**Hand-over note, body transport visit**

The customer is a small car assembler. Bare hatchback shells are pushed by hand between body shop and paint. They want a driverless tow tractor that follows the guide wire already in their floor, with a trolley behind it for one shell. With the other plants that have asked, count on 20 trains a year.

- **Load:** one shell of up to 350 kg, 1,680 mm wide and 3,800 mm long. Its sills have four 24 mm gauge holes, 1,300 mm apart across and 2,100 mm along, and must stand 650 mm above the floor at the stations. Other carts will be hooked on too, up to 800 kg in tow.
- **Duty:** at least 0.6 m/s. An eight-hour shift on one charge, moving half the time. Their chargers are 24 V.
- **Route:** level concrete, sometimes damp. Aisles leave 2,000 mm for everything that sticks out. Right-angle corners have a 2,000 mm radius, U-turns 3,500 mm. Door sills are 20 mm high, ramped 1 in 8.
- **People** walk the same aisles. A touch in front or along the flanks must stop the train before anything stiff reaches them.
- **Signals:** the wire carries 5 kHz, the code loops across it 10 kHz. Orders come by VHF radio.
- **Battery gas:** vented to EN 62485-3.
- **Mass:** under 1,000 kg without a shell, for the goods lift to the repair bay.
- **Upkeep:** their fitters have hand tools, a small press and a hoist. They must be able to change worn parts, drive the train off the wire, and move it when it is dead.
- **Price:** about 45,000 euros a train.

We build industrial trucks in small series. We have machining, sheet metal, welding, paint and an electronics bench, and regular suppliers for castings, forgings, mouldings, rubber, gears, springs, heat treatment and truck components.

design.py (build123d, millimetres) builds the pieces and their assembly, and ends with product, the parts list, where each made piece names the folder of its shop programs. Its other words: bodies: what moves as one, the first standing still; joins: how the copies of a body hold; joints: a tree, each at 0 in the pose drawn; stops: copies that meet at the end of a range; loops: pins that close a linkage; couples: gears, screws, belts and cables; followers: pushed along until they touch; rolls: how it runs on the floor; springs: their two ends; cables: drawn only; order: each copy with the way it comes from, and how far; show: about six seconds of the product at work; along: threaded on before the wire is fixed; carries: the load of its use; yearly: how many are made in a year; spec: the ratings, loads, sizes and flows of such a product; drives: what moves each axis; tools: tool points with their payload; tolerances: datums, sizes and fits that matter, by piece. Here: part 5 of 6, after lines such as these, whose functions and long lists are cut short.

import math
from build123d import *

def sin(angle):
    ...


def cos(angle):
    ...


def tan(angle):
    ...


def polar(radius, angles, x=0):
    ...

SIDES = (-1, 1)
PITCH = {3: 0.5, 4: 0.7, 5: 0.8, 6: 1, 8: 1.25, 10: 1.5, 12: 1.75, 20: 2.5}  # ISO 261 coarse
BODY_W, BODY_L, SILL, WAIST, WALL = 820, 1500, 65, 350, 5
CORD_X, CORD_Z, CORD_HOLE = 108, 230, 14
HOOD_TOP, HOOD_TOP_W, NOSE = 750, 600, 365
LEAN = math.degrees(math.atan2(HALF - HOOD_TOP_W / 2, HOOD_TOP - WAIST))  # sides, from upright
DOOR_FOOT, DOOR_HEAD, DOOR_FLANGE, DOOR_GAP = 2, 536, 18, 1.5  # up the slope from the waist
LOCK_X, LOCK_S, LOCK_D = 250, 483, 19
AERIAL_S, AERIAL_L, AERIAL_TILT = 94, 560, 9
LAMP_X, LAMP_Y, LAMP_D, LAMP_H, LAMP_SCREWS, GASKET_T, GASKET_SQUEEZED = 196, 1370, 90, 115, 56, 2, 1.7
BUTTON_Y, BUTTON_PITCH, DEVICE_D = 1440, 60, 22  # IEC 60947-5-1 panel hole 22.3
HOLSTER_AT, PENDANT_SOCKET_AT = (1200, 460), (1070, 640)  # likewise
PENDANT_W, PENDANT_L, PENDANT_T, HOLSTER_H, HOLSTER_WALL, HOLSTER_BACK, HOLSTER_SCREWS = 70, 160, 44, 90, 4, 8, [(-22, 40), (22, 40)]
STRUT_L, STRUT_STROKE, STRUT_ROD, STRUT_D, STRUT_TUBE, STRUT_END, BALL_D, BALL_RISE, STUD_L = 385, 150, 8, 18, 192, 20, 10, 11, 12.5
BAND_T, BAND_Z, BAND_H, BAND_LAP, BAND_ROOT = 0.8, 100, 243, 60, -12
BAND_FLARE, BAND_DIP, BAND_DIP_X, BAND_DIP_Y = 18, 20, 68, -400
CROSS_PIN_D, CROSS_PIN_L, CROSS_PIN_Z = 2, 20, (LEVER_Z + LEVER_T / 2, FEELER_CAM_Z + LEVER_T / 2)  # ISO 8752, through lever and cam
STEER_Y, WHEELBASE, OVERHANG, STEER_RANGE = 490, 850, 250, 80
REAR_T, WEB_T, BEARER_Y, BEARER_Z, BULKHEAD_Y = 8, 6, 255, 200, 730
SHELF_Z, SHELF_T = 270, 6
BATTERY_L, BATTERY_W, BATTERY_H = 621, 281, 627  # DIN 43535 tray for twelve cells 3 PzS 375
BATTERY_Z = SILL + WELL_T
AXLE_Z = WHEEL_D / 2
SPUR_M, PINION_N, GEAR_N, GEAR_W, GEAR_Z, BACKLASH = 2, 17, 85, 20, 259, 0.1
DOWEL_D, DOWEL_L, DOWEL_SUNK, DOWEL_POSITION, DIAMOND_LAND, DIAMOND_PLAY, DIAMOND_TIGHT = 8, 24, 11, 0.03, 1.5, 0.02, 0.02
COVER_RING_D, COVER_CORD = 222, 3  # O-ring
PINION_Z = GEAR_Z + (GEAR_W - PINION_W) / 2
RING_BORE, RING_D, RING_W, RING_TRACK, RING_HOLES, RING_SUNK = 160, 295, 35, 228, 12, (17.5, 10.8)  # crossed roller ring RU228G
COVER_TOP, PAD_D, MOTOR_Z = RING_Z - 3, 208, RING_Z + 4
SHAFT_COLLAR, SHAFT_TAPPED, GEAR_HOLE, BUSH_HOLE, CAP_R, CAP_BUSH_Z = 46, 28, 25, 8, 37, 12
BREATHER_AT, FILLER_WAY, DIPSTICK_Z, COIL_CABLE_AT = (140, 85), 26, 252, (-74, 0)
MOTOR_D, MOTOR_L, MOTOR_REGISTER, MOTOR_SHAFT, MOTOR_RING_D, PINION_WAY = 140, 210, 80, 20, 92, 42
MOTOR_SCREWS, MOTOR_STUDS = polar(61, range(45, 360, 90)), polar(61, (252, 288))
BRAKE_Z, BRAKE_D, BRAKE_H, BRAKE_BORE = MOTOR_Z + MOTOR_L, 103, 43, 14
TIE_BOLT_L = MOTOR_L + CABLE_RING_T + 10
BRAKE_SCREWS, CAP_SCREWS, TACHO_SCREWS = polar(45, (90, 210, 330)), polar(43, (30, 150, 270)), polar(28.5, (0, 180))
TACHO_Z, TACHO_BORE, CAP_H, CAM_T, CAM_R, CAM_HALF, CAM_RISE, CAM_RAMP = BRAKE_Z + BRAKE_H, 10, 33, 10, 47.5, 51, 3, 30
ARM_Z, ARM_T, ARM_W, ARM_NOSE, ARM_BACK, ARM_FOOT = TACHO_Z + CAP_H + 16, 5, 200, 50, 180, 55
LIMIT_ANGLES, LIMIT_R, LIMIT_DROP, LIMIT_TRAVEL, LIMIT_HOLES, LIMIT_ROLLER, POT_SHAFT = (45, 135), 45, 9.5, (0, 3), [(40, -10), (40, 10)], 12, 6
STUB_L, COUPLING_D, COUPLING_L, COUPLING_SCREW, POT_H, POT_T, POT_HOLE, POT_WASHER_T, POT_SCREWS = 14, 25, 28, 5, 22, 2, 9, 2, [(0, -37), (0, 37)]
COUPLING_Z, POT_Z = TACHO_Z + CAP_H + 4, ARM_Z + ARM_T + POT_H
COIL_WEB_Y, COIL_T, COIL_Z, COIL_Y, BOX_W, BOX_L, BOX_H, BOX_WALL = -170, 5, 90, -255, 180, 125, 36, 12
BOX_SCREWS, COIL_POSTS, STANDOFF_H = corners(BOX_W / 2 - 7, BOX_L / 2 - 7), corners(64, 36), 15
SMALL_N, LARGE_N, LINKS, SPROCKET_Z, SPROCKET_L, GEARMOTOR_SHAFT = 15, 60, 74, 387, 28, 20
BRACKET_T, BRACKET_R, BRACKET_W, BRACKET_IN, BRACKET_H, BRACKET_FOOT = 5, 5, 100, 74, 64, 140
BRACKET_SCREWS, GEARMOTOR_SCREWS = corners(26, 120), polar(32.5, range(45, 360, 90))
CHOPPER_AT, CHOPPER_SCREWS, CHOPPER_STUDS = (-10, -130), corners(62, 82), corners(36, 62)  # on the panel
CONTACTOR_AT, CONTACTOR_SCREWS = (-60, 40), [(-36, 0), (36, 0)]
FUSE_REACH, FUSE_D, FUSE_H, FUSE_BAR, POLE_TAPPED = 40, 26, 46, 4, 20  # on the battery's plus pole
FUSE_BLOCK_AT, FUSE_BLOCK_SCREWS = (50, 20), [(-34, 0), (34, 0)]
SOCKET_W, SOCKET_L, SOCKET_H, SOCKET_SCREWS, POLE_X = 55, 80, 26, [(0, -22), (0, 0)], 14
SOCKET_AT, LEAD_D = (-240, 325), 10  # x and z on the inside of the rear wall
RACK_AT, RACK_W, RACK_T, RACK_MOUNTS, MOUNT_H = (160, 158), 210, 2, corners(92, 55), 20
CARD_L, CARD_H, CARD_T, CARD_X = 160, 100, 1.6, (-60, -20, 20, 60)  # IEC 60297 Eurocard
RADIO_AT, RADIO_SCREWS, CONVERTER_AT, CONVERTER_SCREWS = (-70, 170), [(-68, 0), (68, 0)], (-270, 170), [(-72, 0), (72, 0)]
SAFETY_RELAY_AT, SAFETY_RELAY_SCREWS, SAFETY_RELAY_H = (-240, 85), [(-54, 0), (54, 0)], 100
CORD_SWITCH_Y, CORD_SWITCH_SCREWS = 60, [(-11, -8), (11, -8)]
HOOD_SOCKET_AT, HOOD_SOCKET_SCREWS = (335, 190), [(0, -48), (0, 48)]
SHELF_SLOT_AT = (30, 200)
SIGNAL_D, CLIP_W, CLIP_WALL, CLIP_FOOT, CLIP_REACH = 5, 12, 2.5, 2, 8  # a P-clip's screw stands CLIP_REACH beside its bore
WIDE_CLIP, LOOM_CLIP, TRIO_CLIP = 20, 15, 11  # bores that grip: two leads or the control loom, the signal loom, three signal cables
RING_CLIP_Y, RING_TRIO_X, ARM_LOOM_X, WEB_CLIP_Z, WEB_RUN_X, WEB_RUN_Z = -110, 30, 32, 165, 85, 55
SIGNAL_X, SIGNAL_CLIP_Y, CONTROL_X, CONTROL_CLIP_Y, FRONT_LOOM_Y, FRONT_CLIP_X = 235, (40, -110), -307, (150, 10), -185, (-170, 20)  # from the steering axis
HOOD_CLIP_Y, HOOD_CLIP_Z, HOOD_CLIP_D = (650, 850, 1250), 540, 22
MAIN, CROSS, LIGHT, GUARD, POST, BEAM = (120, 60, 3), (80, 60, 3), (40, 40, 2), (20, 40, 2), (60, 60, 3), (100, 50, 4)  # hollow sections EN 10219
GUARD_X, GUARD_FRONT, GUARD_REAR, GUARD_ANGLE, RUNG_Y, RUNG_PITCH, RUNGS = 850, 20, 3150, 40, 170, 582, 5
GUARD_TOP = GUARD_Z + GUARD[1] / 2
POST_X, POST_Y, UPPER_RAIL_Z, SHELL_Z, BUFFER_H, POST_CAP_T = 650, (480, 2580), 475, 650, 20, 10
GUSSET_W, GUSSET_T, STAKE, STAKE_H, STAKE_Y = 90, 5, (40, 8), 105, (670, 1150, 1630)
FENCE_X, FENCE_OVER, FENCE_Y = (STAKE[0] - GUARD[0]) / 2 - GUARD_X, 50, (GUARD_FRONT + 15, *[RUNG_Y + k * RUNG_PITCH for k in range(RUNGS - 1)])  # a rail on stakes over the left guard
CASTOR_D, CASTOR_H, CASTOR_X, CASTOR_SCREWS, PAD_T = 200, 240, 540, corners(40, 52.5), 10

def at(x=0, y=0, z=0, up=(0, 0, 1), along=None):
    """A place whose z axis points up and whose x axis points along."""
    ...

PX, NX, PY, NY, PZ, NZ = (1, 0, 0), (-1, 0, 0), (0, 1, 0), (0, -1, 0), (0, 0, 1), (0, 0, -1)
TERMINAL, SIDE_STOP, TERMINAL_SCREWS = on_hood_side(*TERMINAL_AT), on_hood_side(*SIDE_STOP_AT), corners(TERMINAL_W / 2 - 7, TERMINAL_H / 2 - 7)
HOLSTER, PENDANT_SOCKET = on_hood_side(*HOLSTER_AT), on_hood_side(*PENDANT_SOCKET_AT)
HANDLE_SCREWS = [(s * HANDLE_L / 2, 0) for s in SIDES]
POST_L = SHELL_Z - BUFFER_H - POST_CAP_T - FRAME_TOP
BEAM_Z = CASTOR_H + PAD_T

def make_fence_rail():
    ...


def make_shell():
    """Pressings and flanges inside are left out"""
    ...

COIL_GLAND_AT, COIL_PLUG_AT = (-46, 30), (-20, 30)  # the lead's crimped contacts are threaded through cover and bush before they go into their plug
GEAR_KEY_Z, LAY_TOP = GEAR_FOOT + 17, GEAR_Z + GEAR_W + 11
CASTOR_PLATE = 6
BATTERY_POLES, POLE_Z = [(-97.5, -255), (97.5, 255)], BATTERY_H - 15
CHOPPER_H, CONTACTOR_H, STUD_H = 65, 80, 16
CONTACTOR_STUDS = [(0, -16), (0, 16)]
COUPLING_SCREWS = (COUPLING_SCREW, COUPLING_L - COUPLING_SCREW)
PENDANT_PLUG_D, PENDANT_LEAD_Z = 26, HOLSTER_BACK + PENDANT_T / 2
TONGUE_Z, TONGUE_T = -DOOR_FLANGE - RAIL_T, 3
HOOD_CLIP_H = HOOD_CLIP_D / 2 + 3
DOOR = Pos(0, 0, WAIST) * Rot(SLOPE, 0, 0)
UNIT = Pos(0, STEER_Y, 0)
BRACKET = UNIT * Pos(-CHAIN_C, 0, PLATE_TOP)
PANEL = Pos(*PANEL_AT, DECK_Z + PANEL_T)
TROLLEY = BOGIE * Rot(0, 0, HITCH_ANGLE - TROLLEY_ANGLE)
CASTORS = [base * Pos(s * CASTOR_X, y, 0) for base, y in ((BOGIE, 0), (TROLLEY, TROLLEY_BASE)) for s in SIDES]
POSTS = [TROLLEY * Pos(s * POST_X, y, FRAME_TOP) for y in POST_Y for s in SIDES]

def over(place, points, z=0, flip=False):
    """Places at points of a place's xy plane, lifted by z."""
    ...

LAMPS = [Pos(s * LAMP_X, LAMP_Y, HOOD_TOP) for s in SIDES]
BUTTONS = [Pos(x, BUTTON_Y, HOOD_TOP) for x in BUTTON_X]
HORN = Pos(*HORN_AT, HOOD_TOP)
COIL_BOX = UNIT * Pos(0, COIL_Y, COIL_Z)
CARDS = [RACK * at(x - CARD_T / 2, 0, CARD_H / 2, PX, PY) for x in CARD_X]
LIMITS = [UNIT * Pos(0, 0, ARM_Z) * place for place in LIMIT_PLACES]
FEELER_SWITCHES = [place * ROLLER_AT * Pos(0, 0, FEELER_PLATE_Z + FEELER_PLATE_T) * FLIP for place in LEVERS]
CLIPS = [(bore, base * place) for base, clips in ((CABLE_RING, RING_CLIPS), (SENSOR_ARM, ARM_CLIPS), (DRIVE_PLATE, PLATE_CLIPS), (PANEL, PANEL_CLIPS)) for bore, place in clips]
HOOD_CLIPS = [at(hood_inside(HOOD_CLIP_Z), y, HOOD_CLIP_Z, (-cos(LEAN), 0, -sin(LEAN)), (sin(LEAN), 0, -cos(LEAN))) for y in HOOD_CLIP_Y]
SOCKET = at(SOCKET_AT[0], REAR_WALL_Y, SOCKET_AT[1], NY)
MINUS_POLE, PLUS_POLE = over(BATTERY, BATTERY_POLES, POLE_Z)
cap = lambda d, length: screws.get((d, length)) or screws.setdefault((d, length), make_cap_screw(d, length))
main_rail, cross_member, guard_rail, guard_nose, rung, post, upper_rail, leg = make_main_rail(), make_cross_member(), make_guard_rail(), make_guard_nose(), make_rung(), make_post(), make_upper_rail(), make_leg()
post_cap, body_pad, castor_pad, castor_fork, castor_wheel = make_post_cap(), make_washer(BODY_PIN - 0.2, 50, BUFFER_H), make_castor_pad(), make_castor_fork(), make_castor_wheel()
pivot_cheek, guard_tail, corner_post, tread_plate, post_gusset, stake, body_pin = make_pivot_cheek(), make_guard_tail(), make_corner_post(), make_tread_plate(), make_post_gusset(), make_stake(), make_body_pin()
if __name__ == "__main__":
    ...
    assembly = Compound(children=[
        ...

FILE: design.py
        TROLLEY * at(FENCE_X, FENCE_Y[0] - FENCE_OVER, GUARD_TOP + STAKE_H + STAKE[1] / 2, PY) * make_fence_rail(),  # Fence rail-1
        *[p * Pos(0, 0, POST_L) * post_cap for p in POSTS],  # Post cap
        *[p * Pos(0, 0, POST_L) * body_pin for p in POSTS],  # Body pin
        *[p * Pos(0, 0, POST_L + POST_CAP_T) * body_pad for p in POSTS],  # Body pad
        *[p * Pos(0, 0, BEAM_Z) * leg for p in CASTORS[2:]],  # Leg
        *[p * Pos(0, 0, CASTOR_H) * castor_pad for p in CASTORS],  # Castor pad
        *[p * Pos(0, 0, CASTOR_D / 2) * castor_fork for p in CASTORS],  # Castor fork
        *[p * at(0, 0, CASTOR_D / 2, PX) * castor_wheel for p in CASTORS],  # Castor wheel
        *[q * cap(10, 16) for p in CASTORS for q in over(p, CASTOR_SCREWS, CASTOR_H - CASTOR_PLATE, True)],  # Castor screw

        TROLLEY * make_shell(),  # Body shell-1
    ])


# ---------------------------------------------------------------- wiring

def run(body, points, radius):
    """A cable's way on one body: straight from point to point, with bends of a radius."""
    points = [Vector(p) for p in points]
    ways = [(b - a).normalized() for a, b in zip(points, points[1:])]
    through = [(points[0], ways[0])]
    for corner, before, after in zip(points[1:], ways, ways[1:]):
        cut = radius * tan(before.get_angle(after) / 2)
        through += [(corner - before * cut, before), (corner + after * cut, after)]
    through.append((points[-1], ways[-1]))
    kept = [through[0], *[b for a, b in zip(through, through[1:]) if (b[0] - a[0]).length > 0.5]]
    return [[body, list(point), list(way)] for point, way in kept]


def cable(d, *runs, finish="grey plastic"):
    """runs: a list of points on the frame, or (body, points)."""
    runs = [r if isinstance(r, tuple) else ("frame", r) for r in runs]
    return {"d": d, "finish": finish, "through": [stop for body, points in runs for stop in run(body, points, 3.3 * d)]}


def spot(place, x=0, y=0, z=0):
    return list((place * Pos(x, y, z)).position)


def bundle(bore, sizes, across, up):
    """Where cables of these sizes lie in a clip: side by side round its bore, the first toward across. across and up lie square to the loom."""
    radii, angle, offsets = [(bore - d) / 2 for d in sizes], 0, []
    for k, r in enumerate(radii):
        if k:
            angle += math.degrees(math.acos((r ** 2 + radii[k - 1] ** 2 - (sizes[k] + sizes[k - 1]) ** 2 / 4) / (2 * r * radii[k - 1])))
        offsets.append((Vector(across) * cos(angle) + Vector(up) * sin(angle)) * r)
    return offsets


def beside(points, offset):
    """A loom's way, shifted for one of its cables; the offset turns with each bend."""
    points = [Vector(p) for p in points]
    ways, shifted_way = [(b - a).normalized() for a, b in zip(points, points[1:])], [points[0] + offset]
    for corner, before, after in zip(points[1:], ways, ways[1:]):
        mitre = (before + after).normalized()
        shifted_way.append(corner + offset - before * (offset.dot(mitre) / before.dot(mitre)))
        offset = offset - mitre * (2 * offset.dot(mitre))
    return [tuple(p) for p in (*shifted_way, points[-1] + offset)]


# Where each card's plugs stand along its top edge; on the stop card, those of cords and feelers stand in a second row, beside the guides
STEERING_PLUGS = {"supply": -58, "motor": -24, "angle": 2, "left limit": 14, "right limit": 25, "bus": 52}
STOP_PLUGS = {"supply": -69, "contactor": -55.5, "brake": -41.5, "chopper": -30, "converter": -21, "relay": -5.5, "hood": 24, "bus": 59.5}
SECOND_ROW, SECOND_ROW_Y = {"left cord": -66, "right cord": -51, "left feeler": 51, "right feeler": 66}, 26
PROCESSOR_PLUGS = {"supply": -44, "tachometer": -26, "chopper": -4, "radio": 18, "bus": 52}
GUIDANCE_PLUGS = {"coils": 0, "bus": 52}
PLUGS, PLUG_Y = (STEERING_PLUGS, STOP_PLUGS, PROCESSOR_PLUGS, GUIDANCE_PLUGS), CARD_H / 2 - 8


def plug(card, name, d):
    return spot(CARDS[card], PLUGS[card][name], PLUG_Y, CARD_T + d / 2)


def down_to(card, name, d, height):
    """From a height over the rack, down to a plug."""
    end = [spot(CARDS[card], SECOND_ROW[name], SECOND_ROW_Y, CARD_T + h) for h in (28, 8)] if name in SECOND_ROW else [plug(card, name, d)]
    return [(*end[0][:2], height), *end]


def to_card(points, card, name, d, height):
    """A way that ends behind the rack, carried on over it and down to a plug."""
    end = down_to(card, name, d, height)
    return [*points, (end[0][0], BEARER_Y + 10, height), *end]


def arch(a, b, height):
    return [a, (a[0], a[1], height), (b[0], b[1], height), b]


def in_clip(clip, y=0):
    bore, place = clip
    return spot(place, 0, y, bore / 2 + CLIP_WALL)


# The looms' middle lines, through their clips
RING_PAIR, RING_TRIO, NOSE_PAIR, NOSE_TRIO, WEB_PAIR, RUN_PAIR, WEB_LOOM, RUN_LOOM, SIDE_LOOM, _, SIDE_CONTROL, _, FRONT_CONTROL, _, PANEL_PAIR = map(Vector, map(in_clip, CLIPS))
MOUTH, HOP = Vector(0, -CLIP_W, 0), 45
MOTOR_LOOM = [NOSE_PAIR + MOUTH, (WEB_PAIR.X, WEB_PAIR.Y, NOSE_PAIR.Z), (WEB_PAIR.X, WEB_PAIR.Y, RUN_PAIR.Z), RUN_PAIR + (-HOP, 0, 0)]
SIGNAL_LOOM = [WEB_LOOM + (0, 0, 25), (WEB_LOOM.X, WEB_LOOM.Y, RUN_LOOM.Z), RUN_LOOM + (HOP, 0, 0), (SIGNAL_X - HOP, WEB_LOOM.Y, SIDE_LOOM.Z), (SIGNAL_X, WEB_LOOM.Y, SIDE_LOOM.Z), (SIGNAL_X, 345, SIDE_LOOM.Z)]
CONTROL_LOOM = [SIDE_CONTROL + (0, 50, 0), (CONTROL_X, 470, SIDE_CONTROL.Z), (CONTROL_X, 470 - HOP, SIDE_CONTROL.Z + HOP), (CONTROL_X, FRONT_CONTROL.Y, SIDE_CONTROL.Z + HOP),  # it hops over the chain's tension screw
                FRONT_CONTROL + (-30 - HOP, 0, HOP), FRONT_CONTROL + (-30, 0, 0), (55, FRONT_CONTROL.Y, FRONT_CONTROL.Z)]
PAIR, TRIO = bundle(WIDE_CLIP, [LEAD_D] * 2, NX, PZ), bundle(TRIO_CLIP, [SIGNAL_D] * 3, NZ, PX)
SIGNALS = bundle(LOOM_CLIP, [SIGNAL_D] * 6, NX, NY)
CONTROL_D = (7, 8, 6, SIGNAL_D, SIGNAL_D, 4, SIGNAL_D)
CONTROLS = bundle(WIDE_CLIP, CONTROL_D, PZ, PX)
CHOPPER_TOPS = [spot(PANEL * Pos(CHOPPER_AT), x, y, CHOPPER_H + STUD_H) for x, y in CHOPPER_STUDS]  # M1, M2, B-, B+
CONTACTOR_OUT, CONTACTOR_IN = [spot(PANEL * Pos(CONTACTOR_AT), x, y, CONTACTOR_H + STUD_H) for x, y in CONTACTOR_STUDS]
LEAD_Z = BATTERY_Z + BATTERY_H + 24
MINUS, PLUS = spot(MINUS_POLE), [*spot(PLUS_POLE, -FUSE_REACH - FUSE_D / 2)[:2], LEAD_Z]
HOOD_LOOM_X, _, HOOD_LOOM_Z = spot(HOOD_CLIPS[0], z=HOOD_CLIP_H)
HOOD_RISER = (HOOD_SOCKET_AT[0] - 55, HOOD_SOCKET_AT[1], SHELF_Z + 14)


def pole(side, y):
    return spot(SOCKET, side * POLE_X, y, SOCKET_H / 2)


def battery_lead(points, side, finish):
    """Over the battery and down to the plug, all under the hood. Pulled by hand, the plug isolates the tractor, and goes to the charger."""
    x, y, z = pole(side, SOCKET_L / 2 + 52)
    return cable(LEAD_D, [*points, (x, points[-1][1], LEAD_Z), (x, y, LEAD_Z), (x, y, z)], finish=finish)


def socket_lead(k, top, height, finish):
    (x, y, z), clip = pole(SIDES[k], -SOCKET_L / 2), PANEL_PAIR + PAIR[k]
    rise = clip.Y - 90 + 40 * k
    return cable(LEAD_D, [(x, y, z), (x, y, z - 34), (clip.X, clip.Y + 60, clip.Z), (clip.X, rise, clip.Z), (clip.X, rise, height), (top[0], top[1], height), top], finish=finish)


def motor_lead(k, finish):
    """From the motor's stud through the cable ring's clip, by a free loop to the sensor arm's nose, and on to the chopper."""
    stud, clip, top = (MOTOR_STUDS[k][0], STEER_Y + MOTOR_STUDS[k][1] - 3, BRAKE_Z + 13), RING_PAIR + PAIR[k], CHOPPER_TOPS[k]
    loom = beside(MOTOR_LOOM, PAIR[k])
    return cable(LEAD_D, ("steering", [stud, clip + (0, 20, 0), clip + MOUTH]), [*loom, (top[0], top[1], loom[-1][2]), top], finish=finish)


def signal_way(points, k, card, name, height):
    """A way that comes over the sensor arm's web, carried on in the signal loom."""
    return to_card([*points, *beside(SIGNAL_LOOM, SIGNALS[k])], card, name, SIGNAL_D, height)


def unit_cable(points, k, card, name, height):
    """From the drive unit through the cable ring's clip, by a free loop to the sensor arm's nose, and on to a card."""
    clip, nose = RING_TRIO + TRIO[k], NOSE_TRIO + TRIO[k]
    drop = [(clip.X, clip.Y + 27, points[-1][2])] * (points[-1][2] > clip.Z + 30)
    return cable(SIGNAL_D, ("steering", [*points, *drop, clip + (0, 27, 0), clip + MOUTH]), signal_way([nose + MOUTH, (nose.X, WEB_LOOM.Y + SIGNALS[k].Y, nose.Z)], k, card, name, height))


def limit_cable(k, slot, name, height):
    start, (x, y, z), behind = spot(LIMITS[k], 72, 0, -8), spot(LIMITS[k], 115, 0, -8), WEB_LOOM.Y + 18
    return cable(SIGNAL_D, signal_way([start, (x, y, z), (x, behind, z), (WEB_LOOM.X + SIGNALS[slot].X, behind, z)], slot, 0, name, height))


def control_cable(points, k, card, name, height):
    """A way that comes from the rear, carried on in the control loom."""
    return cable(CONTROL_D[k], to_card([*points, *beside(CONTROL_LOOM, CONTROLS[k])], card, name, CONTROL_D[k], height))


def panel_cable(start, k, card, name, height):
    x, _, z = Vector(CONTROL_LOOM[0]) + CONTROLS[k]
    return control_cable([start, (start[0], start[1], z), (x, 790, z)], k, card, name, height)


def feeler_way(k, entry):
    """From a feeler's switch to the rear, and up beside the drive plate to where it enters a loom."""
    start, bend, rear, riser = spot(FEELER_SWITCHES[k], 72, 0, -8), spot(FEELER_SWITCHES[k], 86, 0, -8), entry.Y + 20, SIDES[k] * 318.5
    return [start, bend, (riser, rear, bend[2]), (riser, rear, entry.Z)]


def right_feeler_cable():
    """It lies in the middle of the signal loom."""
    way = feeler_way(1, SIDE_LOOM + (0, 40, 0))
    return cable(SIGNAL_D, to_card([*way, (SIGNAL_X, *way[-1][1:]), SIGNAL_LOOM[-1]], 1, "right feeler", SIGNAL_D, 468))


def hood_cable(k, place, depth):
    """From the hood's plug, by a free loop, to the back of a device in the hood's top or side."""
    a, b, end, before = 4.2 * (k % 4 - 1.5), 4.2 * (k // 4 - 1), spot(place, z=depth), spot(place, z=-70)
    x, y, z = HOOD_SOCKET_AT[0] + a, HOOD_SOCKET_AT[1] + b, HOOD_LOOM_Z + b
    if place.position.Z == HOOD_TOP:
        turn = [(HOOD_LOOM_X + a, 1405 + a + b, z), (end[0], 1405 + a + b, z), (end[0], 1405 + a + b, 640), before]
    else:
        leave = max(end[1], HOOD_CLIP_Y[0] + 50)
        turn = [(HOOD_LOOM_X + a, leave, z), *([(before[0], leave, before[2])] if leave > end[1] else []), before]
    return cable(4, [(x, y, SHELF_Z + 90), (x, y, 430 - b), (x - 20, y + 60, 430 - b)], ("hood", [(HOOD_LOOM_X + a, HOOD_CLIP_Y[0] - 30, z), *turn, end]))


def pendant_lead():
    """It hangs on the hood's side, and stretches to 3 m. Its coils aren't drawn"""
    top, between, (x, y) = HOLSTER_WALL + PENDANT_L + 14, -PENDANT_W + 10, (PENDANT_SOCKET_AT[0] - HOLSTER_AT[0], (PENDANT_SOCKET_AT[1] - HOLSTER_AT[1]) / cos(LEAN))
    way = [(0, top), (0, top + 22), (between, top + 22), (between, -50), (x, -50), (x, y - PENDANT_PLUG_D)]
    return cable(6, ("hood", [spot(HOLSTER, *point, PENDANT_LEAD_Z) for point in way]), finish=BLACK)


def block_way(x, y):
    return spot(PANEL * Pos(FUSE_BLOCK_AT), x, y, 30)


def chopper_plug(x):
    return spot(PANEL * Pos(CHOPPER_AT), x, 0, CHOPPER_H + 10)


def cord_switch_cable(side, name):
    x, y = SHELF_SLOT_AT[0], SHELF_SLOT_AT[1] + 8 * side
    return cable(SIGNAL_D, [(side * CORD_X, CORD_SWITCH_Y + 60, CORD_Z), (side * CORD_X, y, CORD_Z), (x, y, CORD_Z), (x, y, 420), *down_to(1, name, SIGNAL_D, 420)])


def bumper_cord(side):
    eye, hole = (side * 2, BAND_DIP_Y + BAND_T + 28, CORD_Z), (side * CORD_X, -6, CORD_Z)
    return cable(2, [eye, hole, (hole[0], CORD_SWITCH_Y - 45, CORD_Z)], finish="clear")


# Supply rails
#   24 V traction, 52 A rated and 80 A at the chopper's limit: battery, 125 A fuse on its plus pole, plug inside the rear wall, main contactor, chopper; 16 mm2.
#     The same plug goes to the charger, so the tractor is dead and its hood open while it charges.
#   24 V steering, 10 A: from behind the contactor, 15 A way of the fuse block, steering card; 2.5 mm2.
#   24 V control, 5 A: from ahead of the contactor, 7.5 A way of the fuse block, 6.3 A fuse and key relay on the stop card; it feeds the safety relay.
#   12 V logic, 2 A: from behind the key relay, isolated converter, processor card, bus; 5 V is regulated on the processor card.
# Loads and inputs
#   Traction motor: chopper M1 and M2, two leads over the sensor arm. The processor card commands the chopper.
#   Steering motor: H bridge on the steering card, with a chopping current limit. Potentiometer and both limit switches: steering card.
#   Stop chain: two normally closed channels through two stop buttons, two cord switches and two feeler switches, over the stop card to the safety relay.
#     The relay trips on an open channel or a short between them, and is reset by hand, only if both channels opened and the contactor has dropped.
#     Its first output feeds contactor and brake, its second enables the chopper. No core of the chain crosses the steering joint.
#   Brake coil and contactor coil: behind the safety relay, one relay of the stop card, so that both drop together, into a 27 V Zener clamp.
#     That relay holds only while the processor toggles RUN, the brake's hand release is off, and the wire is found or the pendant's enabling switch is held.
#   Key at automatic: the tractor follows the wire. Two force-guided relays must show that cords and feelers aren't bridged, or it doesn't start.
#   Key at by hand: no wire is needed, cords and feelers are bridged, and the chopper loses its speed input, so that it creeps at 0.15 m/s.
#     The operator drives, steers and backs off with the pendant, up to 3 m beside the train. Enabling switch: stop card; rockers: the terminal's inputs.
#   Tachometer and radio: processor card. Coil board: guidance card.
#   Lamps, horn, key switch, start and reset buttons, stop buttons, terminal, pendant: stop card, through the hood's plug behind the door.
# The five cables that cross the steering joint are gripped on the cable ring and at the sensor arm's nose, with a free loop of 300 between; at full lock these clips stand 185 apart.
RED, BLACK = "red rubber", "black rubber"
AERIAL_FOOT = spot(DOOR, 0, AERIAL_S, -12)
MINUS_TURN, GEARMOTOR_ENTRY = PLUS[1] - 2 * POLE_X, Vector(CONTROL_LOOM[0]) + CONTROLS[0] + (0, 25, 0)
CABLES = [
    battery_lead([PLUS], 1, RED), battery_lead([MINUS, (*MINUS[:2], LEAD_Z), (MINUS[0], MINUS_TURN, LEAD_Z)], -1, BLACK),
    socket_lead(1, CONTACTOR_IN, 385, RED), socket_lead(0, CHOPPER_TOPS[2], 362, BLACK), cable(LEAD_D, arch(CONTACTOR_OUT, CHOPPER_TOPS[3], 385), finish=RED),
    motor_lead(0, RED), motor_lead(1, BLACK),
    cable(4, arch(CONTACTOR_IN, block_way(-15, 24), 355), finish=RED), cable(4, arch(CONTACTOR_OUT, block_way(-15, 0), 355), finish=RED), cable(4, arch(CHOPPER_TOPS[2], block_way(-15, -24), 345), finish=BLACK),
    control_cable([spot(BRACKET, 0, 48, BRACKET_H + 220), spot(BRACKET, 0, 90, BRACKET_H + 220), spot(BRACKET, 0, 90, 120), GEARMOTOR_ENTRY + (0, 0, 70), GEARMOTOR_ENTRY], 0, 0, "motor", 464),
    panel_cable(block_way(15, -24), 1, 0, "supply", 432), panel_cable(block_way(15, 0), 2, 1, "supply", 424), panel_cable(spot(PANEL * Pos(CONTACTOR_AT), -18, 0, CONTACTOR_H), 3, 1, "contactor", 432),
    panel_cable(chopper_plug(8), 4, 2, "chopper", 450), panel_cable(chopper_plug(-8), 5, 1, "chopper", 450),
    control_cable(feeler_way(0, Vector(CONTROL_LOOM[0]) + CONTROLS[6]), 6, 1, "left feeler", 460), right_feeler_cable(),
    cable(5, arch(plug(1, "converter", 5), (CONVERTER_AT[0] - 40, CONVERTER_AT[1], SHELF_Z + 38), 458)),
    cable(5, arch((CONVERTER_AT[0] + 40, CONVERTER_AT[1], SHELF_Z + 38), plug(2, "supply", 5), 410)),
    cable(6, arch((*SAFETY_RELAY_AT, SHELF_Z + SAFETY_RELAY_H), plug(1, "relay", 6), 418)),
    cable(5, arch((RADIO_AT[0] + 40, RADIO_AT[1] + 20, SHELF_Z + 45), plug(2, "radio", 5), 412)),
    cable(3, [(RADIO_AT[0], RADIO_AT[1] - 50, SHELF_Z + 25), (RADIO_AT[0], 50, SHELF_Z + 25), (RADIO_AT[0], 50, WAIST)], ("door", [spot(DOOR, -30, 60, -40), spot(DOOR, 0, AERIAL_S, -40), AERIAL_FOOT]), finish=BLACK),
    unit_cable([spot(UNIT, 33, -39.5, BRAKE_Z + 20), spot(UNIT, 33, -60, BRAKE_Z + 20)], 0, 1, "brake", 442),
    unit_cable([spot(UNIT, 0, -24, TACHO_Z + CAP_BUSH_Z), spot(UNIT, 0, -60, TACHO_Z + CAP_BUSH_Z)], 1, 2, "tachometer", 442),
    unit_cable([spot(COIL_BOX, *COIL_GLAND_AT, -STANDOFF_H), spot(COIL_BOX, *COIL_GLAND_AT, 60), spot(UNIT, -56, -150, COIL_Z + 60), spot(UNIT, -56, -150, 265), spot(UNIT, *COIL_CABLE_AT, 265), spot(UNIT, *COIL_CABLE_AT, 580),
                spot(UNIT, COIL_CABLE_AT[0], RING_CLIP_Y + 27, 580)], 2, 3, "coils", 436),
    cable(SIGNAL_D, signal_way([spot(UNIT, 18, 0, POT_Z + 14), spot(UNIT, 42, 0, POT_Z + 14), (42, WEB_LOOM.Y, ARM_Z + 22)], 3, 0, "angle", 456)),
    limit_cable(0, 4, "right limit", 448), limit_cable(1, 5, "left limit", 440),
    *[cord_switch_cable(s, name) for s, name in zip(SIDES, ("left cord", "right cord"))],
    *[cable(4, arch(plug(k, "bus", 4), plug(k + 1, "bus", 4), 405)) for k in range(3)],
    cable(10, [(HOOD_SOCKET_AT[0] - 18, *HOOD_RISER[1:]), *arch(HOOD_RISER, plug(1, "hood", 10), 480)], finish=BLACK),
    *[hood_cable(k, *device) for k, device in enumerate([*[(p, -40) for p in (*BUTTONS, HORN)], *[(p, GASKET_SQUEEZED) for p in LAMPS], (SIDE_STOP, -40), (TERMINAL, -35), (PENDANT_SOCKET, -40)])],
    cable(4, ("hood", [spot(PENDANT_SOCKET, -5, 0, -40), spot(PENDANT_SOCKET, -5, 0, -60), spot(TERMINAL, 40, 0, -60), spot(TERMINAL, 40, 0, -35)])), pendant_lead(),
    *[bumper_cord(s) for s in SIDES],
]


# ---------------------------------------------------------------- product

def made(name, material, finish, **more):
    return {name: {"folder": name.lower().replace(" ", "_"), "material": material, "finish": finish, **more}}


def bought(name, what, material=None, finish=None, grams=None, **more):
    return {name: {"bought": what, **{k: v for k, v in (("material", material), ("finish", finish), ("grams", grams)) if v}, **more}}


def tapped(d, points, start, end, pitch=None, male=False):
    return [{"male": male, "d": d, "pitch": pitch or PITCH[d], "from": [x, y, start], "to": [x, y, end]} for x, y in points]


def threaded(d, start, end, pitch=None):
    return tapped(d, [(0, 0)], start, end, pitch, True)


def sideways(d, start, end, z):
    return [{"male": False, "d": d, "pitch": PITCH[d], "from": [end, 0, z], "to": [start, 0, z]}]


def n(name, last=1, first=1):
    return [f"{name}-{k}" for k in range(first, last + 1)]


def one(names, k=1):
    return [f"{name}-{k}" for name in names.split(", ")]


def put(copies, way=None, travel=60, **more):
    return {"put": [copies] if isinstance(copies, str) else copies, **({"from": list(way), "travel": travel} if way else {}), **more}


def group(name, *steps):
    return {"group": name, "steps": list(steps)}


def toward(place, way):
    return list((place * Pos(way)).position - place.position)


def hinge(name, on, moves, point, axis, **more):
    return {"name": name, "type": "hinge", "on": on, "moves": moves, "at": list(point), "axis": list(axis), **more}


def plunger(name, point, axis, travel):
    return {"name": name, "type": "slide", "on": "frame", "moves": name, "at": point, "axis": list(axis), "range": list(travel)}


S235, S355, SHEET, ALU, ALU_SHEET, POM, IRON, GEAR_STEEL = "mild steel S235", "structural steel S355", "steel DC01", "aluminium 6061-T6", "aluminium 5052-H32", "acetal (POM)", "cast iron", "case-hardening steel 16MnCr5"
PAINT, TROLLEY_PAINT, CASE_PAINT, ZINC, GROUND = "#d9d9d6 paint", "#7d7f82 paint", "#4b5560 paint", "zinc steel", "ground steel"
SCREWS = {  # 8.8; those of the drive unit, the steering and the wheels go in with thread locker
    "M3x6": "Board screw", "M3x8": "Tachometer screw", "M3x10": "Standoff screw", "M4x8": "Terminal screw, Holster screw", "M4x10": "Guide screw", "M4x12": "Cap screw, Limit screw, Retainer screw", "M4x16": "Box screw, Feeler switch screw",
    "M5x8": "Clip screw", "M5x10": "Shelf screw, Pot bracket screw", "M5x12": "Lamp screw, Unit screw", "M5x16": "Cord switch screw", "M5x35": "Socket screw", "M5x45": "Brake screw", "M6x10": "Rack screw, Handle screw",
    "M6x16": "Cartridge screw, Side screw, Steering motor screw, Panel screw, Clamp screw, Block screw", "M8x16": "Fork screw, Arm screw", "M8x20": "Coil arm screw, Bracket screw", "M8x25": "Cover screw", "M8x55": "Tension screw",
    "M10x16": "Castor screw", "M10x35": "Outer race screw", "M10x90": "Inner race screw",
}
MOTOR = "DC traction motor 24 V 1 kW 2100 rpm, 4.5 N m, 52 A, oil-tight at its shaft"
GEARMOTOR = "DC planetary gear motor 81 mm, 24 V 150 W, 100:1, 30 rpm, 30 N m"
BRAKE = "spring-applied brake 8 N m, 24 V 25 W, bore 14, with latching hand release and its monitoring contact"
TACHOMETER = "hollow-shaft pulse tachometer, bore 10, 12 pulses, 12 V"
SLEWING = "crossed roller slewing ring RU228G, 160 x 295 x 35, sealed, static 173 kN"
BEVELS = "lapped bevel gear set 12:60, module 2.5, pinion shaft and crown wheel"
POT = "conductive plastic potentiometer 5k, 340 degrees, shaft 6"
LOCK, BEACON, CASTOR = "quarter-turn cam lock 19 x 18, cam 45", "warning beacon 24 V 21 W", "fixed castor 200 x 50, polyurethane on iron, 800 kg"
BATTERY_PLUG, HOOD_PLUG = "two-pole battery connector 175 A", "rectangular connector, 24 poles, 10 A"
PENDANT_PLUG = "keyed bayonet connector for a 22 mm panel hole, 8 poles, 5 A, IP65"
LIMIT_SWITCH, FEELER_SWITCH = "roller plunger limit switch, 1 NC, 5 A, opens at 1.8 of 3 mm", "roller plunger safety switch, 2 NC with positive opening, 5 A, 6 N, opens at 1.8 of 5 mm"
GAS_SPRING = f"gas spring {STRUT_ROD}/{STRUT_D}, stroke {STRUT_STROKE}, length {STRUT_L}, 600 N, with ball joints M6 and dynamic damping: the rod runs out at 100 mm/s, slowing from half stroke to 10 mm/s for the last 15"
DEVICE_THREAD = threaded(DEVICE_D, 0, -14, 1.5)
PIECES = [
    *[made(name, S235, PAINT) for name in "Side wall, Front wall, Rear wall, Bulkhead, Bearer, Drive plate, Shelf, Battery well, Power deck, Wheel deck, Feeler plate, Tension anchor, Knuckle, Door stay, Plate lug, Hood bow, Hood rail, Hinge leaf, Hinge doubler".split(", ")],
    made("Stop pin", S355, PAINT),
    *[made(name, SHEET, PAINT) for name in ("Hood", "Rear panel", "Lock rail", "Door", "Scoop")],
    *[made(name, S235, ZINC) for name in "Clamp bar, Feeler cam, Feeler lever, Cable ring, Fork, Inner spacer, Outer spacer, Steering bracket, Tension lug, Sensor arm, Pot bracket, Battery clamp, Strut block".split(", ")],
    *[made(name, S355, CASE_PAINT) for name in ("Hitch plate", "Hitch jaw", "Jaw post", "Drive rim")],
    *[made(name, S235, TROLLEY_PAINT) for name in "Main rail, Cross member, Rung, Guard rail, Guard nose, Post, Upper rail, Post cap, Leg, Castor pad, Bolster, Turntable, Axle beam, Drawbar".split(", ")],
    *[made(name, S235, TROLLEY_PAINT) for name in "Guard tail, Tread plate, Corner post, Number plate, Post gusset, Stake, Fence rail, Pivot cheek".split(", ")],
    made("Pivot sleeve", S355, TROLLEY_PAINT), made("Body pin", S355, TROLLEY_PAINT),
    made("Tow eye", S355, TROLLEY_PAINT), made("King pin", S355, TROLLEY_PAINT), made("King bush", "phosphor bronze", "bronze"), made("Wear disc", POM, "white plastic"),
    made("Band", "stainless spring steel 301", "stainless steel", flexible=True), made("Lamp gasket", "rubber EPDM", "black rubber"),
    made("Feeler", "spring steel", "blackened steel"), made("Feeler sleeve", "phosphor bronze", "bronze"), made("Feeler spring", "stainless steel 304", "stainless steel"),
    made("Rear hub", IRON, CASE_PAINT), made("Rear axle", "steel C45", ZINC), made("Hitch pin", "alloy steel 42CrMo4", "blackened steel"),
    made("Gear case", IRON, CASE_PAINT), made("Gear cover", IRON, CASE_PAINT), made("Side cover", IRON, CASE_PAINT), made("Cartridge", "steel C45", "steel"), made("Wheel hub", "steel C45", "blackened steel"),
    made("Wheel shaft", "alloy steel 42CrMo4", GROUND), made("Motor pinion", GEAR_STEEL, "steel"), made("Spur gear", GEAR_STEEL, "steel"),
    *[made(name, ALU, "aluminium") for name in ("Sprocket spacer", "Tacho cap", "Power panel")], *[made(name, ALU_SHEET, "aluminium") for name in ("Coil arm", "Rack tray", "Card retainer")],
    *[made(name, POM, "black plastic") for name in ("Limit cam", "Coil box", "Card guide")],
    *[made(name, "FR4", "green plastic") for name in ("Coil board", "Steering card", "Stop card", "Processor card", "Guidance card")],

    *[bought(name, f"ISO4762 {size}") for size, names in SCREWS.items() for name in names.split(", ")],
    bought("Band screw", "ISO7380 M5x10"), bought("Eye screw", "ISO7380 M6x10"), bought("Cam screw", "ISO7380 M4x16"), bought("Tongue screw", "ISO7380 M5x10"), bought("Hitch bolt", "ISO4017 M12x40"), bought("Hitch nut", "ISO7040 M12"),
    bought("Plate bolt", "ISO4017 M10x25"), bought("Pole bolt", "ISO4017 M10x20"), bought("Stud nut", "ISO7040 M6"), bought("Pot bracket washer", "thick washer DIN7349 M5, 15 x 2", "steel", ZINC, 2.4),
    bought("Sprocket screw", "ISO4026 M6x12"), bought("Coupling screw", "ISO4026 M4x8"), bought("Hub set screw", "ISO4026 M3x3"),
    *[bought(name, f"socket cap screw M{d}x{length}, 8.8, with a locking patch", "steel", ZINC, grams, threads=threaded(d, 0, -length)) for name, d, length, grams in (("Hub screw", 10, 25, 25), ("Wheel screw", 10, 25, 25), ("Pinion screw", 5, 12, 3))],
    bought("Motor screw", f"the motor's tie bolt M6x{TIE_BOLT_L}, socket head", "steel", ZINC, 51, threads=threaded(6, 24 - TIE_BOLT_L, -TIE_BOLT_L)),
    bought("Axle nut", "ISO7040 M20"), bought("King nut", "ISO7040 M20"), bought("Gear nut", "all-metal self-locking thin nut M16x1.5", "steel", ZINC, 18, threads=tapped(16, [(0, 0)], 0, 8, 1.5)), bought("Aerial nut", "ISO4035 M10x0.75"), bought("Potentiometer nut", "ISO4035 M10x0.75"),
    bought("Axle washer", "ISO7089 M20"), bought("Bracket washer", "ISO7089 M8"), bought("Cord switch washer", "ISO7089 M5"), bought("Socket washer", "ISO7089 M5"), bought("Limit washer", "ISO7089 M4"), bought("Clamp washer", "thick washer DIN7349 M6, 17 x 3", "steel", ZINC, 4.6), bought("Hinge clip", "DIN6799 6", flexible=True),
    bought("Hinge pin", "headed pin 8 x 83 with a groove for clip 6", "steel", ZINC, 35), bought("Cover dowel", "ISO2338 8x24"),
    bought("Diamond pin", f"hardened and ground diamond dowel pin {DOWEL_D} x {DOWEL_L}, shank p6, head f7 with lands of {DIAMOND_LAND}", "steel", GROUND, 8),
    bought("Pivot pin", "headed pin 16 x 188 with a groove for clip 12", "steel C45", ZINC, 320), bought("Pivot clip", "DIN6799 12"),
    bought("Gas spring tube", GAS_SPRING, "steel", "#2b2d30 paint", 126), bought("Gas spring rod", GAS_SPRING, "steel", "chrome", 88), bought("Ball stud", GAS_SPRING, "steel", ZINC, 9.2, threads=threaded(6, 0, -STUD_L)),
    bought("Handle", "bow handle 120 x 45, tapped M6", "aluminium", "aluminium", 58, threads=tapped(6, HANDLE_SCREWS, 0, 14)),
    bought("Lever anchor", "grooved pin with neck, DIN 1469, 5 x 25", "steel", ZINC, 3.7), bought("Plate anchor", "grooved pin with neck, DIN 1469, 5 x 30", "steel", ZINC, 4.5),
    bought("King washer", "large washer ISO7093 M20, 60 x 4", "steel", ZINC, 78), bought("Hub washer", "shaft end washer 10.5 x 40 x 4", "steel", ZINC, 37), bought("Pinion washer", "penny washer M5, 25 x 1.5", "steel", ZINC, 6),
    bought("Wheel shim", "shim ring DIN988 56 x 72 x 0.5", "steel", "steel", 6), bought("Pinion shim", "shim ring DIN988 20 x 28 x 0.5", "steel", "steel", 1),
    *[bought(name, f"parallel key DIN6885 A {size}", "steel C45", "steel", grams) for name, size, grams in (("Motor key", "5 x 5 x 16", 3), ("Gear key", "6 x 6 x 25", 7), ("Sprocket key", "6 x 6 x 20", 5), ("Hub key", "8 x 7 x 40", 17), ("Crown key", "10 x 8 x 25", 14))],
    bought("Circlip", "bore circlip DIN 472 52 x 2", "spring steel", "blackened steel", 8, flexible=True), bought("Hitch clip", "R-clip 5 mm, for 20 to 26 mm pin, DIN11024, zinc-plated", "spring steel", ZINC, 35.35),
    bought("Cross pin", f"slotted spring pin ISO 8752 {CROSS_PIN_D} x {CROSS_PIN_L}, heavy duty, 2.82 kN", "spring steel", "blackened steel", 0.3, flexible=True), bought("Tip cap", "rod end cap, bore 6", "rubber", "black rubber", 1),
    bought("Standoff", "hexagon standoff M3 x 15", "brass", "brass", 2.5, threads=tapped(3, [(0, 0)], 0, STANDOFF_H)), bought("Eye nut", "ring nut DIN582 M6", "steel", ZINC, 35, threads=tapped(6, [(0, 0)], 0, 10)),
    bought("Ring nut", "panel nut M22x1.5", "PA6", "black plastic", 2, threads=tapped(DEVICE_D, [(0, 0)], 0, 5, 1.5)), bought("Lock nut", "panel nut M19x1", "brass", "chrome", 7, threads=tapped(LOCK_D, [(0, 0)], 0, 4, 1)),
    bought("Drain plug", "magnetic drain plug M10 with seal", "steel", ZINC, 14, threads=threaded(10, 0, -10)), bought("Breather", "breather and filler plug M10 with seal and dipstick", "brass", "brass", 34, threads=threaded(10, 0, -10)),
    *[bought(f"{name} clip", f"rubber-lined cable clamp DIN 3016, bore {bore}, band {CLIP_W}, M5", "steel", ZINC, grams) for name, bore, grams in (("Wide", WIDE_CLIP, 13), ("Loom", LOOM_CLIP, 11), ("Trio", TRIO_CLIP, 9))],
    bought("Hood clip", "self-adhesive cable clamp 22 mm", "PA6", "black plastic", 5),
    bought("Cord bush", "snap bushing, bore 8, for a hole of 14 in a wall of 5", "PA6", "black plastic", 0.7), bought("Cable bush", "snap bushing, bore 5.5, for a hole of 8 in a wall of 5", "PA6", "black plastic", 0.3),
    *[bought(f"{name} plug", f"ribbed tube end plug {size[0]} x {size[1]}", "LDPE", "black plastic", grams) for name, size, grams in (("Rail", MAIN, 32), ("Guard", GUARD, 5), ("Beam", BEAM, 23), ("Drawbar", POST, 17), ("Corner", POST, 17))],
    bought("Rack mount", "rubber buffer mount 20 x 20 M6, stud and tapped hole", "rubber", "black rubber", 20, threads=threaded(6, 0, -8) + tapped(6, [(0, 0)], MOUNT_H, MOUNT_H - 10)),
    bought("Body pad", "rubber ring buffer 50 x 20, bore 20", "rubber", "black rubber", 40),
    bought("Top edging", "edge protector profile for 0.8 mm sheet", "rubber", "black rubber", 150), bought("Skirt", "edge profile with 58 mm lip for 0.8 mm sheet", "rubber", "#e4e4e0 plastic", 480),
    bought("Side seal", "ORING 156x2.5"), bought("Cover seal", f"ORING {COVER_RING_D}x{COVER_CORD}"), bought("Motor seal", f"ORING {MOTOR_RING_D}x{COVER_CORD}"),
    bought("Wheel seal", "rotary shaft seal 32 x 52 x 7, type A, nbr", "rubber NBR", "black rubber", 20),
    *[bought(f"Rear bearing {ring}", "sealed ball bearing 6205-2RS, 25 x 52 x 15, greased for life", "bearing steel 100Cr6", GROUND, grams) for ring, grams in (("outer", 84), ("inner", 46))],
    *[bought(f"{where} bearing {ring}", f"taper roller bearing {size}", "bearing steel 100Cr6", GROUND, grams) for where, size, masses in (("Pinion", "30204, 20 x 47 x 15.25", (40, 80)), ("Wheel", "30207, 35 x 72 x 18.25", (110, 220))) for ring, grams in zip(("cup", "cone"), masses)],
    bought("Slewing ring outer", SLEWING, "bearing steel", GROUND, 6550), bought("Slewing ring inner", SLEWING, "bearing steel", GROUND, 4850),
    bought("Bevel pinion", BEVELS, GEAR_STEEL, GROUND, 320, threads=threaded(16, GEAR_Z + GEAR_W - 1 - AXLE_Z, LAY_TOP - AXLE_Z, 1.5)), bought("Crown wheel", BEVELS, GEAR_STEEL, GROUND, 1950),
    bought("Drive tyre", "polyurethane tyre 230 x 70 x 180, 92 Shore A", "polyurethane", "#b5762f plastic", 1410), bought("Rear tyre", "polyurethane tyre 200 x 80 x 160, 92 Shore A", "polyurethane", "#b5762f plastic", 1130),
    bought("Traction motor", MOTOR, "steel", "#2b2d30 paint", 10500, threads=tapped(5, BRAKE_SCREWS, MOTOR_L, MOTOR_L - 14)),
    bought("Traction rotor", MOTOR, "steel", "copper", 5500, threads=tapped(5, [(0, 0)], PINION_Z + 0.5 - MOTOR_Z, PINION_Z + 14.5 - MOTOR_Z)),
    bought("Brake", BRAKE, "steel", ZINC, 1300, threads=tapped(4, CAP_SCREWS, BRAKE_H, BRAKE_H - 10) + tapped(3, TACHO_SCREWS, BRAKE_H, BRAKE_H - 9)), bought("Brake disc", BRAKE, "steel", "blackened steel", 200),
    bought("Brake lever", BRAKE, "steel", "#b3201a paint", 200),
    bought("Tachometer", TACHOMETER, "aluminium", "black plastic", 80), bought("Tachometer hub", TACHOMETER, "steel", "steel", 20, threads=sideways(3, TACHO_BORE / 2, 8, 17)),
    bought("Steering motor", GEARMOTOR, "steel", "#2b2d30 paint", 6480, threads=tapped(6, GEARMOTOR_SCREWS, 0, 14)), bought("Steering shaft", GEARMOTOR, "steel", GROUND, 220),

    bought("Large sprocket", "plate sprocket 08B-1, 60 teeth, finish bored 160", "steel C45", "steel", 1350), bought("Chain", f"roller chain 08B-1, simplex, {LINKS} pitches", "steel", "blackened steel", 660),
    bought("Small sprocket", "hub sprocket 08B-1, 15 teeth, finish bored 20 with keyway and set screw", "steel C45", "steel", 340, threads=sideways(6, -10, -22.5, 19)),
    bought("Potentiometer", POT, "aluminium", "aluminium", 60, threads=threaded(10, 0, -8.5, 0.75)), bought("Potentiometer shaft", POT, "stainless steel", "stainless steel", 8),
    bought("Coupling", "Oldham coupling 25 x 28, bores 6, for offsets up to 2", "aluminium", "aluminium", 30, threads=[thread for z in COUPLING_SCREWS for thread in sideways(4, POT_SHAFT / 2, COUPLING_D / 2, z)]),
    bought("Limit switch", LIMIT_SWITCH, "zinc", "#2f5d9b paint", 78, threads=tapped(4, LIMIT_HOLES, 0, -12)), bought("Limit plunger", LIMIT_SWITCH, "stainless steel", "stainless steel", 12),
    bought("Feeler switch", FEELER_SWITCH, "zinc", "#d8b020 paint", 82, threads=tapped(4, LIMIT_HOLES, 0, -12)), bought("Feeler plunger", FEELER_SWITCH, "stainless steel", "stainless steel", 12),
    bought("Cord switch", "slack-cord safety switch, 2 NC, 6 A, held closed from 20 N", "zinc", "#d8b020 paint", 280, threads=tapped(5, CORD_SWITCH_SCREWS, 0, -12)),
    bought("Battery", "lead-acid traction battery 24 V 375 Ah, 12 cells in a steel tray", "lead", "#3a3f45 paint", 285000, threads=tapped(10, BATTERY_POLES[1:], POLE_Z, POLE_Z - POLE_TAPPED)),
    bought("Chopper", "four-quadrant DC motor chopper 24 V 150 A, with an enable input, and a speed input without which it creeps", "aluminium", "#24262a paint", 2000),
    bought("Contactor", "main contactor 150 A, coil 24 V 10 W, with a mirror contact", "steel", "black plastic", 660),
    bought("Safety relay", "two-channel safety relay 24 V 2 W, 2 NO 6 A, with cross-short detection and monitored reset, on its rail", "PC", "#d8b020 plastic", 400),
    bought("Main fuse", "sealed, ignition-protected terminal fuse 125 A, breaks 10 kA, on its pole bar", "PA6", "red plastic", 90), bought("Fuse block", "fuse block 32 V, ways 15 A and 7.5 A, with a minus rail", "PA6", "black plastic", 110),
    bought("Battery socket", BATTERY_PLUG, "PC", "red plastic", 160), bought("Battery plug", BATTERY_PLUG, "PC", "red plastic", 160),
    bought("Hood socket", HOOD_PLUG, "aluminium", "grey paint", 140), bought("Hood plug", HOOD_PLUG, "aluminium", "grey paint", 190),
    bought("Radio", "VHF radio modem 12 V 6 W", "aluminium", "aluminium", 550), bought("Converter", "isolated DC converter 24 V to 12 V, 30 W", "aluminium", "aluminium", 420),
    bought("Aerial", "VHF whip aerial on a tilting foot", "stainless steel", "blackened steel", 70, threads=threaded(10, 0, -12, 0.75)),
    bought("Lamp base", BEACON, "ABS", "#d0d0d0 plastic", 220, threads=tapped(5, polar(LAMP_SCREWS / 2, (0, 180)), 0, 12)), bought("Lamp lens", BEACON, "PC", "clear", 70),
    bought("Push button", "push button 22 mm, momentary, 1 NO, 24 V", "PA6", "chrome", 45, threads=DEVICE_THREAD), bought("Stop button", "latching mushroom emergency stop 22 mm, 2 NC, 24 V", "PA6", "#b3201a plastic", 70, threads=DEVICE_THREAD),
    bought("Key switch", "key switch 22 mm, three positions: off, automatic, by hand; 2 NO", "zinc", "chrome", 80, threads=DEVICE_THREAD), bought("Horn", "panel sounder 24 V 2 W", "ABS", "black plastic", 90, threads=DEVICE_THREAD),
    bought("Terminal", "keypad and display terminal 12 V 2 W, serial, with four switch inputs", "ABS", "#2b2d30 plastic", 450, threads=tapped(4, TERMINAL_SCREWS, 0, 7)),
    bought("Pendant", "hand pendant 24 V with a three-position enabling switch and two spring-return rockers, on a coiled lead of 3 m", "ABS", "#d8b020 plastic", 420),
    bought("Holster", "wall holster for the pendant, with two M4 inserts", "ABS", "black plastic", 140, threads=tapped(4, HOLSTER_SCREWS, 0, HOLSTER_BACK)),
    bought("Pendant socket", PENDANT_PLUG, "PA6", "black plastic", 30, threads=DEVICE_THREAD), bought("Pendant plug", PENDANT_PLUG, "PA6", "black plastic", 35),
    bought("Lock barrel", LOCK, "zinc", "blackened steel", 30, threads=threaded(LOCK_D, 0, 0.5 - DOOR_FLANGE, 1)), bought("Lock plug", LOCK, "zinc", "chrome", 20, threads=tapped(5, [(0, 0)], TONGUE_Z - TONGUE_T + 0.2, TONGUE_Z + 9)),
    bought("Lock tongue", "cam lock tongue 45, square 8", "steel", ZINC, 20),
    bought("Castor fork", CASTOR, "steel", ZINC, 1800), bought("Castor wheel", CASTOR, "cast iron", "#3a3a3a plastic", 3700),
    bought("Body shell", "hatchback body shell", "steel", "#9b9da0 paint", 300000, prop=True),
]

BODIES = {
    "frame": ["Side wall-1"],
    "steering": [*one("Gear case, Cartridge, Wheel seal, Side cover, Side seal, Drain plug, Gear cover, Cover seal, Breather, Motor seal, Traction motor, Brake, Tachometer, Tacho cap, Limit cam, Coil arm, Coil board, Coil box, "
                      "Slewing ring inner, Sprocket spacer, Large sprocket, Coupling, Potentiometer shaft, Cable ring, Wide clip, Trio clip"), "Stop pin-3", *n("Clip screw", 2), *n("Coupling screw", 2), *n("Wheel shim", 2),
                 *n("Cartridge screw", 4), *n("Pinion bearing cup", 2), *n("Wheel bearing cup", 2), *n("Side screw", 6), *one("Cover dowel, Diamond pin"), *n("Cover screw", 6), *n("Motor screw", 4), *n("Brake screw", 3), *n("Tachometer screw", 2),
                 *n("Cap screw", 3), *n("Cam screw", 2), *n("Coil arm screw", 2), *n("Standoff", 4), *n("Standoff screw", 4), *n("Board screw", 4), *n("Box screw", 4), *n("Inner race screw", RING_HOLES), *n("Cable bush", 2)],
    "brake release": ["Brake lever-1"],
    "drive wheel": [*one("Wheel shaft, Crown key, Crown wheel, Hub key, Wheel hub, Hub washer, Hub screw, Drive rim, Drive tyre"), *n("Wheel bearing cone", 2), *n("Wheel screw", 5)],
    "lay shaft": [*one("Bevel pinion, Pinion shim, Gear key, Spur gear, Gear nut"), *n("Pinion bearing cone", 2)],
    "traction rotor": [*one("Traction rotor, Motor pinion, Pinion washer, Pinion screw, Brake disc, Tachometer hub, Hub set screw"), *n("Motor key", 2)],
    "steering shaft": one("Steering shaft, Sprocket key, Small sprocket, Sprocket screw"),
    **{f"rear wheel {k}": [*one("Rear hub, Rear tyre", k), *n("Rear bearing outer", 2 * k, 2 * k - 1), *n("Circlip", 2 * k, 2 * k - 1)] for k in (1, 2)},
    **{f"feeler {k}": [*one("Feeler, Tip cap, Feeler cam, Feeler lever, Lever anchor, Cross pin", k), f"Cross pin-{k + 2}"] for k in (1, 2)},
    **{f"{name.lower()} switch {k}": [f"{name} plunger-{k}"] for name in ("Feeler", "Limit") for k in (1, 2)},
    "hood": [*one("Hood, Rear panel, Lock rail, Hood bow, Hood rail, Handle, Stud nut, Key switch, Horn, Terminal, Holster, Pendant, Pendant socket, Pendant plug"), "Ball stud-2", *n("Knuckle", 8, 7), *n("Hinge leaf", 4, 3), *n("Handle screw", 2), *n("Lamp gasket", 2), *n("Lamp base", 2), *n("Lamp lens", 2),
             *n("Lamp screw", 4), *n("Push button", 2), *n("Stop button", 2), *n("Ring nut", 7), *n("Terminal screw", 4), *n("Holster screw", 2), *n("Hood clip", 3), *n("Hinge doubler", 2)],
    "gas spring rod": ["Gas spring rod-1"],
    "gas spring tube": ["Gas spring tube-1"],
    "door": [*one("Door, Scoop, Aerial, Aerial nut"), *n("Door stay", 2), *n("Knuckle", 4, 3), *n("Lock barrel", 2), *n("Lock nut", 2)],
    **{f"lock {k}": one("Lock plug, Lock tongue, Tongue screw", k) for k in (1, 2)},
    "drawbar": [*one("Tow eye, Drawbar, Pivot sleeve"), *n("Drawbar plug", 2)],
    "bogie": [*one("Axle beam, Pivot pin, Pivot clip, Turntable, King pin, Wear disc, King washer, King nut"), *n("Pivot cheek", 2), *n("Castor pad", 2), *n("Castor fork", 2), *n("Castor screw", 8), *n("Beam plug", 2)],
    "trolley": [*one("Bolster, King bush, Number plate, Fence rail, Body shell"), "Stop pin-4", *n("Main rail", 2), *n("Cross member", 5), *n("Rung", 2 * RUNGS), *n("Guard rail", 2), *n("Guard nose", 2), *n("Post", 4), *n("Upper rail", 2),
                *n("Post cap", 4), *n("Body pad", 4), *n("Leg", 2), *n("Castor pad", 4, 3), *n("Castor fork", 4, 3), *n("Castor screw", 16, 9), *n("Rail plug", 4), *n("Guard plug", 2),
                *n("Guard tail", 2), *n("Tread plate", 2), *n("Corner post", 2), *n("Corner plug", 2), *n("Post gusset", 4), *n("Stake", 11), *n("Body pin", 4)],
    **{f"trolley wheel {k}": [f"Castor wheel-{k}"] for k in (1, 2, 3, 4)},
}


def joined(how, *pairs):
    """pairs: (copy, copy or copies)."""
    return [[a, b, how] for a, others in pairs for b in ([others] if isinstance(others, str) else others)]


WALLS = n("Side wall", 2)
JOINS = [
    # MAG fillet welds; the hood and the door are TIG stitched
    *joined("weld", *[(name, WALLS) for name in one("Front wall, Rear wall, Bulkhead, Bearer, Shelf")], ("Shelf-1", one("Front wall, Bearer")), ("Drive plate-1", "Tension anchor-1"),
            ("Bearer-1", n("Plate lug", 2)), ("Bulkhead-1", [*n("Plate lug", 4, 3), "Stop pin-7"]), (WALLS[1], n("Hinge leaf", 2)), *zip(n("Hinge leaf", 4), n("Knuckle", 8, 5)), ("Hood rail-1", one("Hood bow, Rear panel")),
            *[(name, one("Bulkhead, Rear wall")) for name in one("Battery well, Power deck, Wheel deck")], ("Power deck-1", ["Battery well-1", WALLS[0]]), ("Wheel deck-1", ["Battery well-1", WALLS[1]]),
            *zip(n("Feeler plate", 2), WALLS), *zip(n("Stop pin", 6, 5), WALLS), ("Front wall-1", n("Knuckle", 2)), ("Hood-1", one("Rear panel, Lock rail, Hood bow, Hood rail") + n("Hinge leaf", 4, 3)),
            ("Hood-1", n("Hinge doubler", 2)), *zip(n("Hinge doubler", 2), one("Hood bow, Rear panel")),
            ("Door-1", ["Scoop-1", *n("Door stay", 2), *n("Knuckle", 4, 3)]),
            *[(jaw, ["Hitch plate-1", *n("Jaw post", 2)]) for jaw in n("Hitch jaw", 2)], ("Steering bracket-1", "Tension lug-1"),
            ("Drawbar-1", one("Tow eye, Pivot sleeve")), ("Axle beam-1", ["Turntable-1", *n("Castor pad", 2), *n("Pivot cheek", 2)]), ("Turntable-1", "King pin-1"), ("Bolster-1", [*n("Cross member", 2), "Stop pin-4"]),
            *[(rail, [*n("Cross member", 5), *n("Rung", RUNGS * k, RUNGS * (k - 1) + 1), *one("Guard nose, Guard tail, Tread plate, Corner post, Post, Post gusset", k), *one("Post, Post gusset", k + 2)]) for k, rail in enumerate(n("Main rail", 2), 1)],
            *[(f"Guard rail-{k}", [*n("Rung", RUNGS * k, RUNGS * (k - 1) + 1), *one("Guard nose, Guard tail, Tread plate", k)]) for k in (1, 2)],
            *[(f"Upper rail-{k}", [f"Post-{k}", f"Post-{k + 2}", *n("Stake", 3 * k, 3 * k - 2)]) for k in (1, 2)], ("Cross member-1", "Number plate-1"),
            *[(stake, one("Guard rail, Fence rail")) for stake in n("Stake", 11, 7)],
            *[(f"Post-{k}", one("Post cap, Post gusset", k)) for k in (1, 2, 3, 4)], *zip(n("Post cap", 4), n("Body pin", 4)), *[(f"Leg-{k}", ["Cross member-4", f"Castor pad-{k + 2}"]) for k in (1, 2)]),
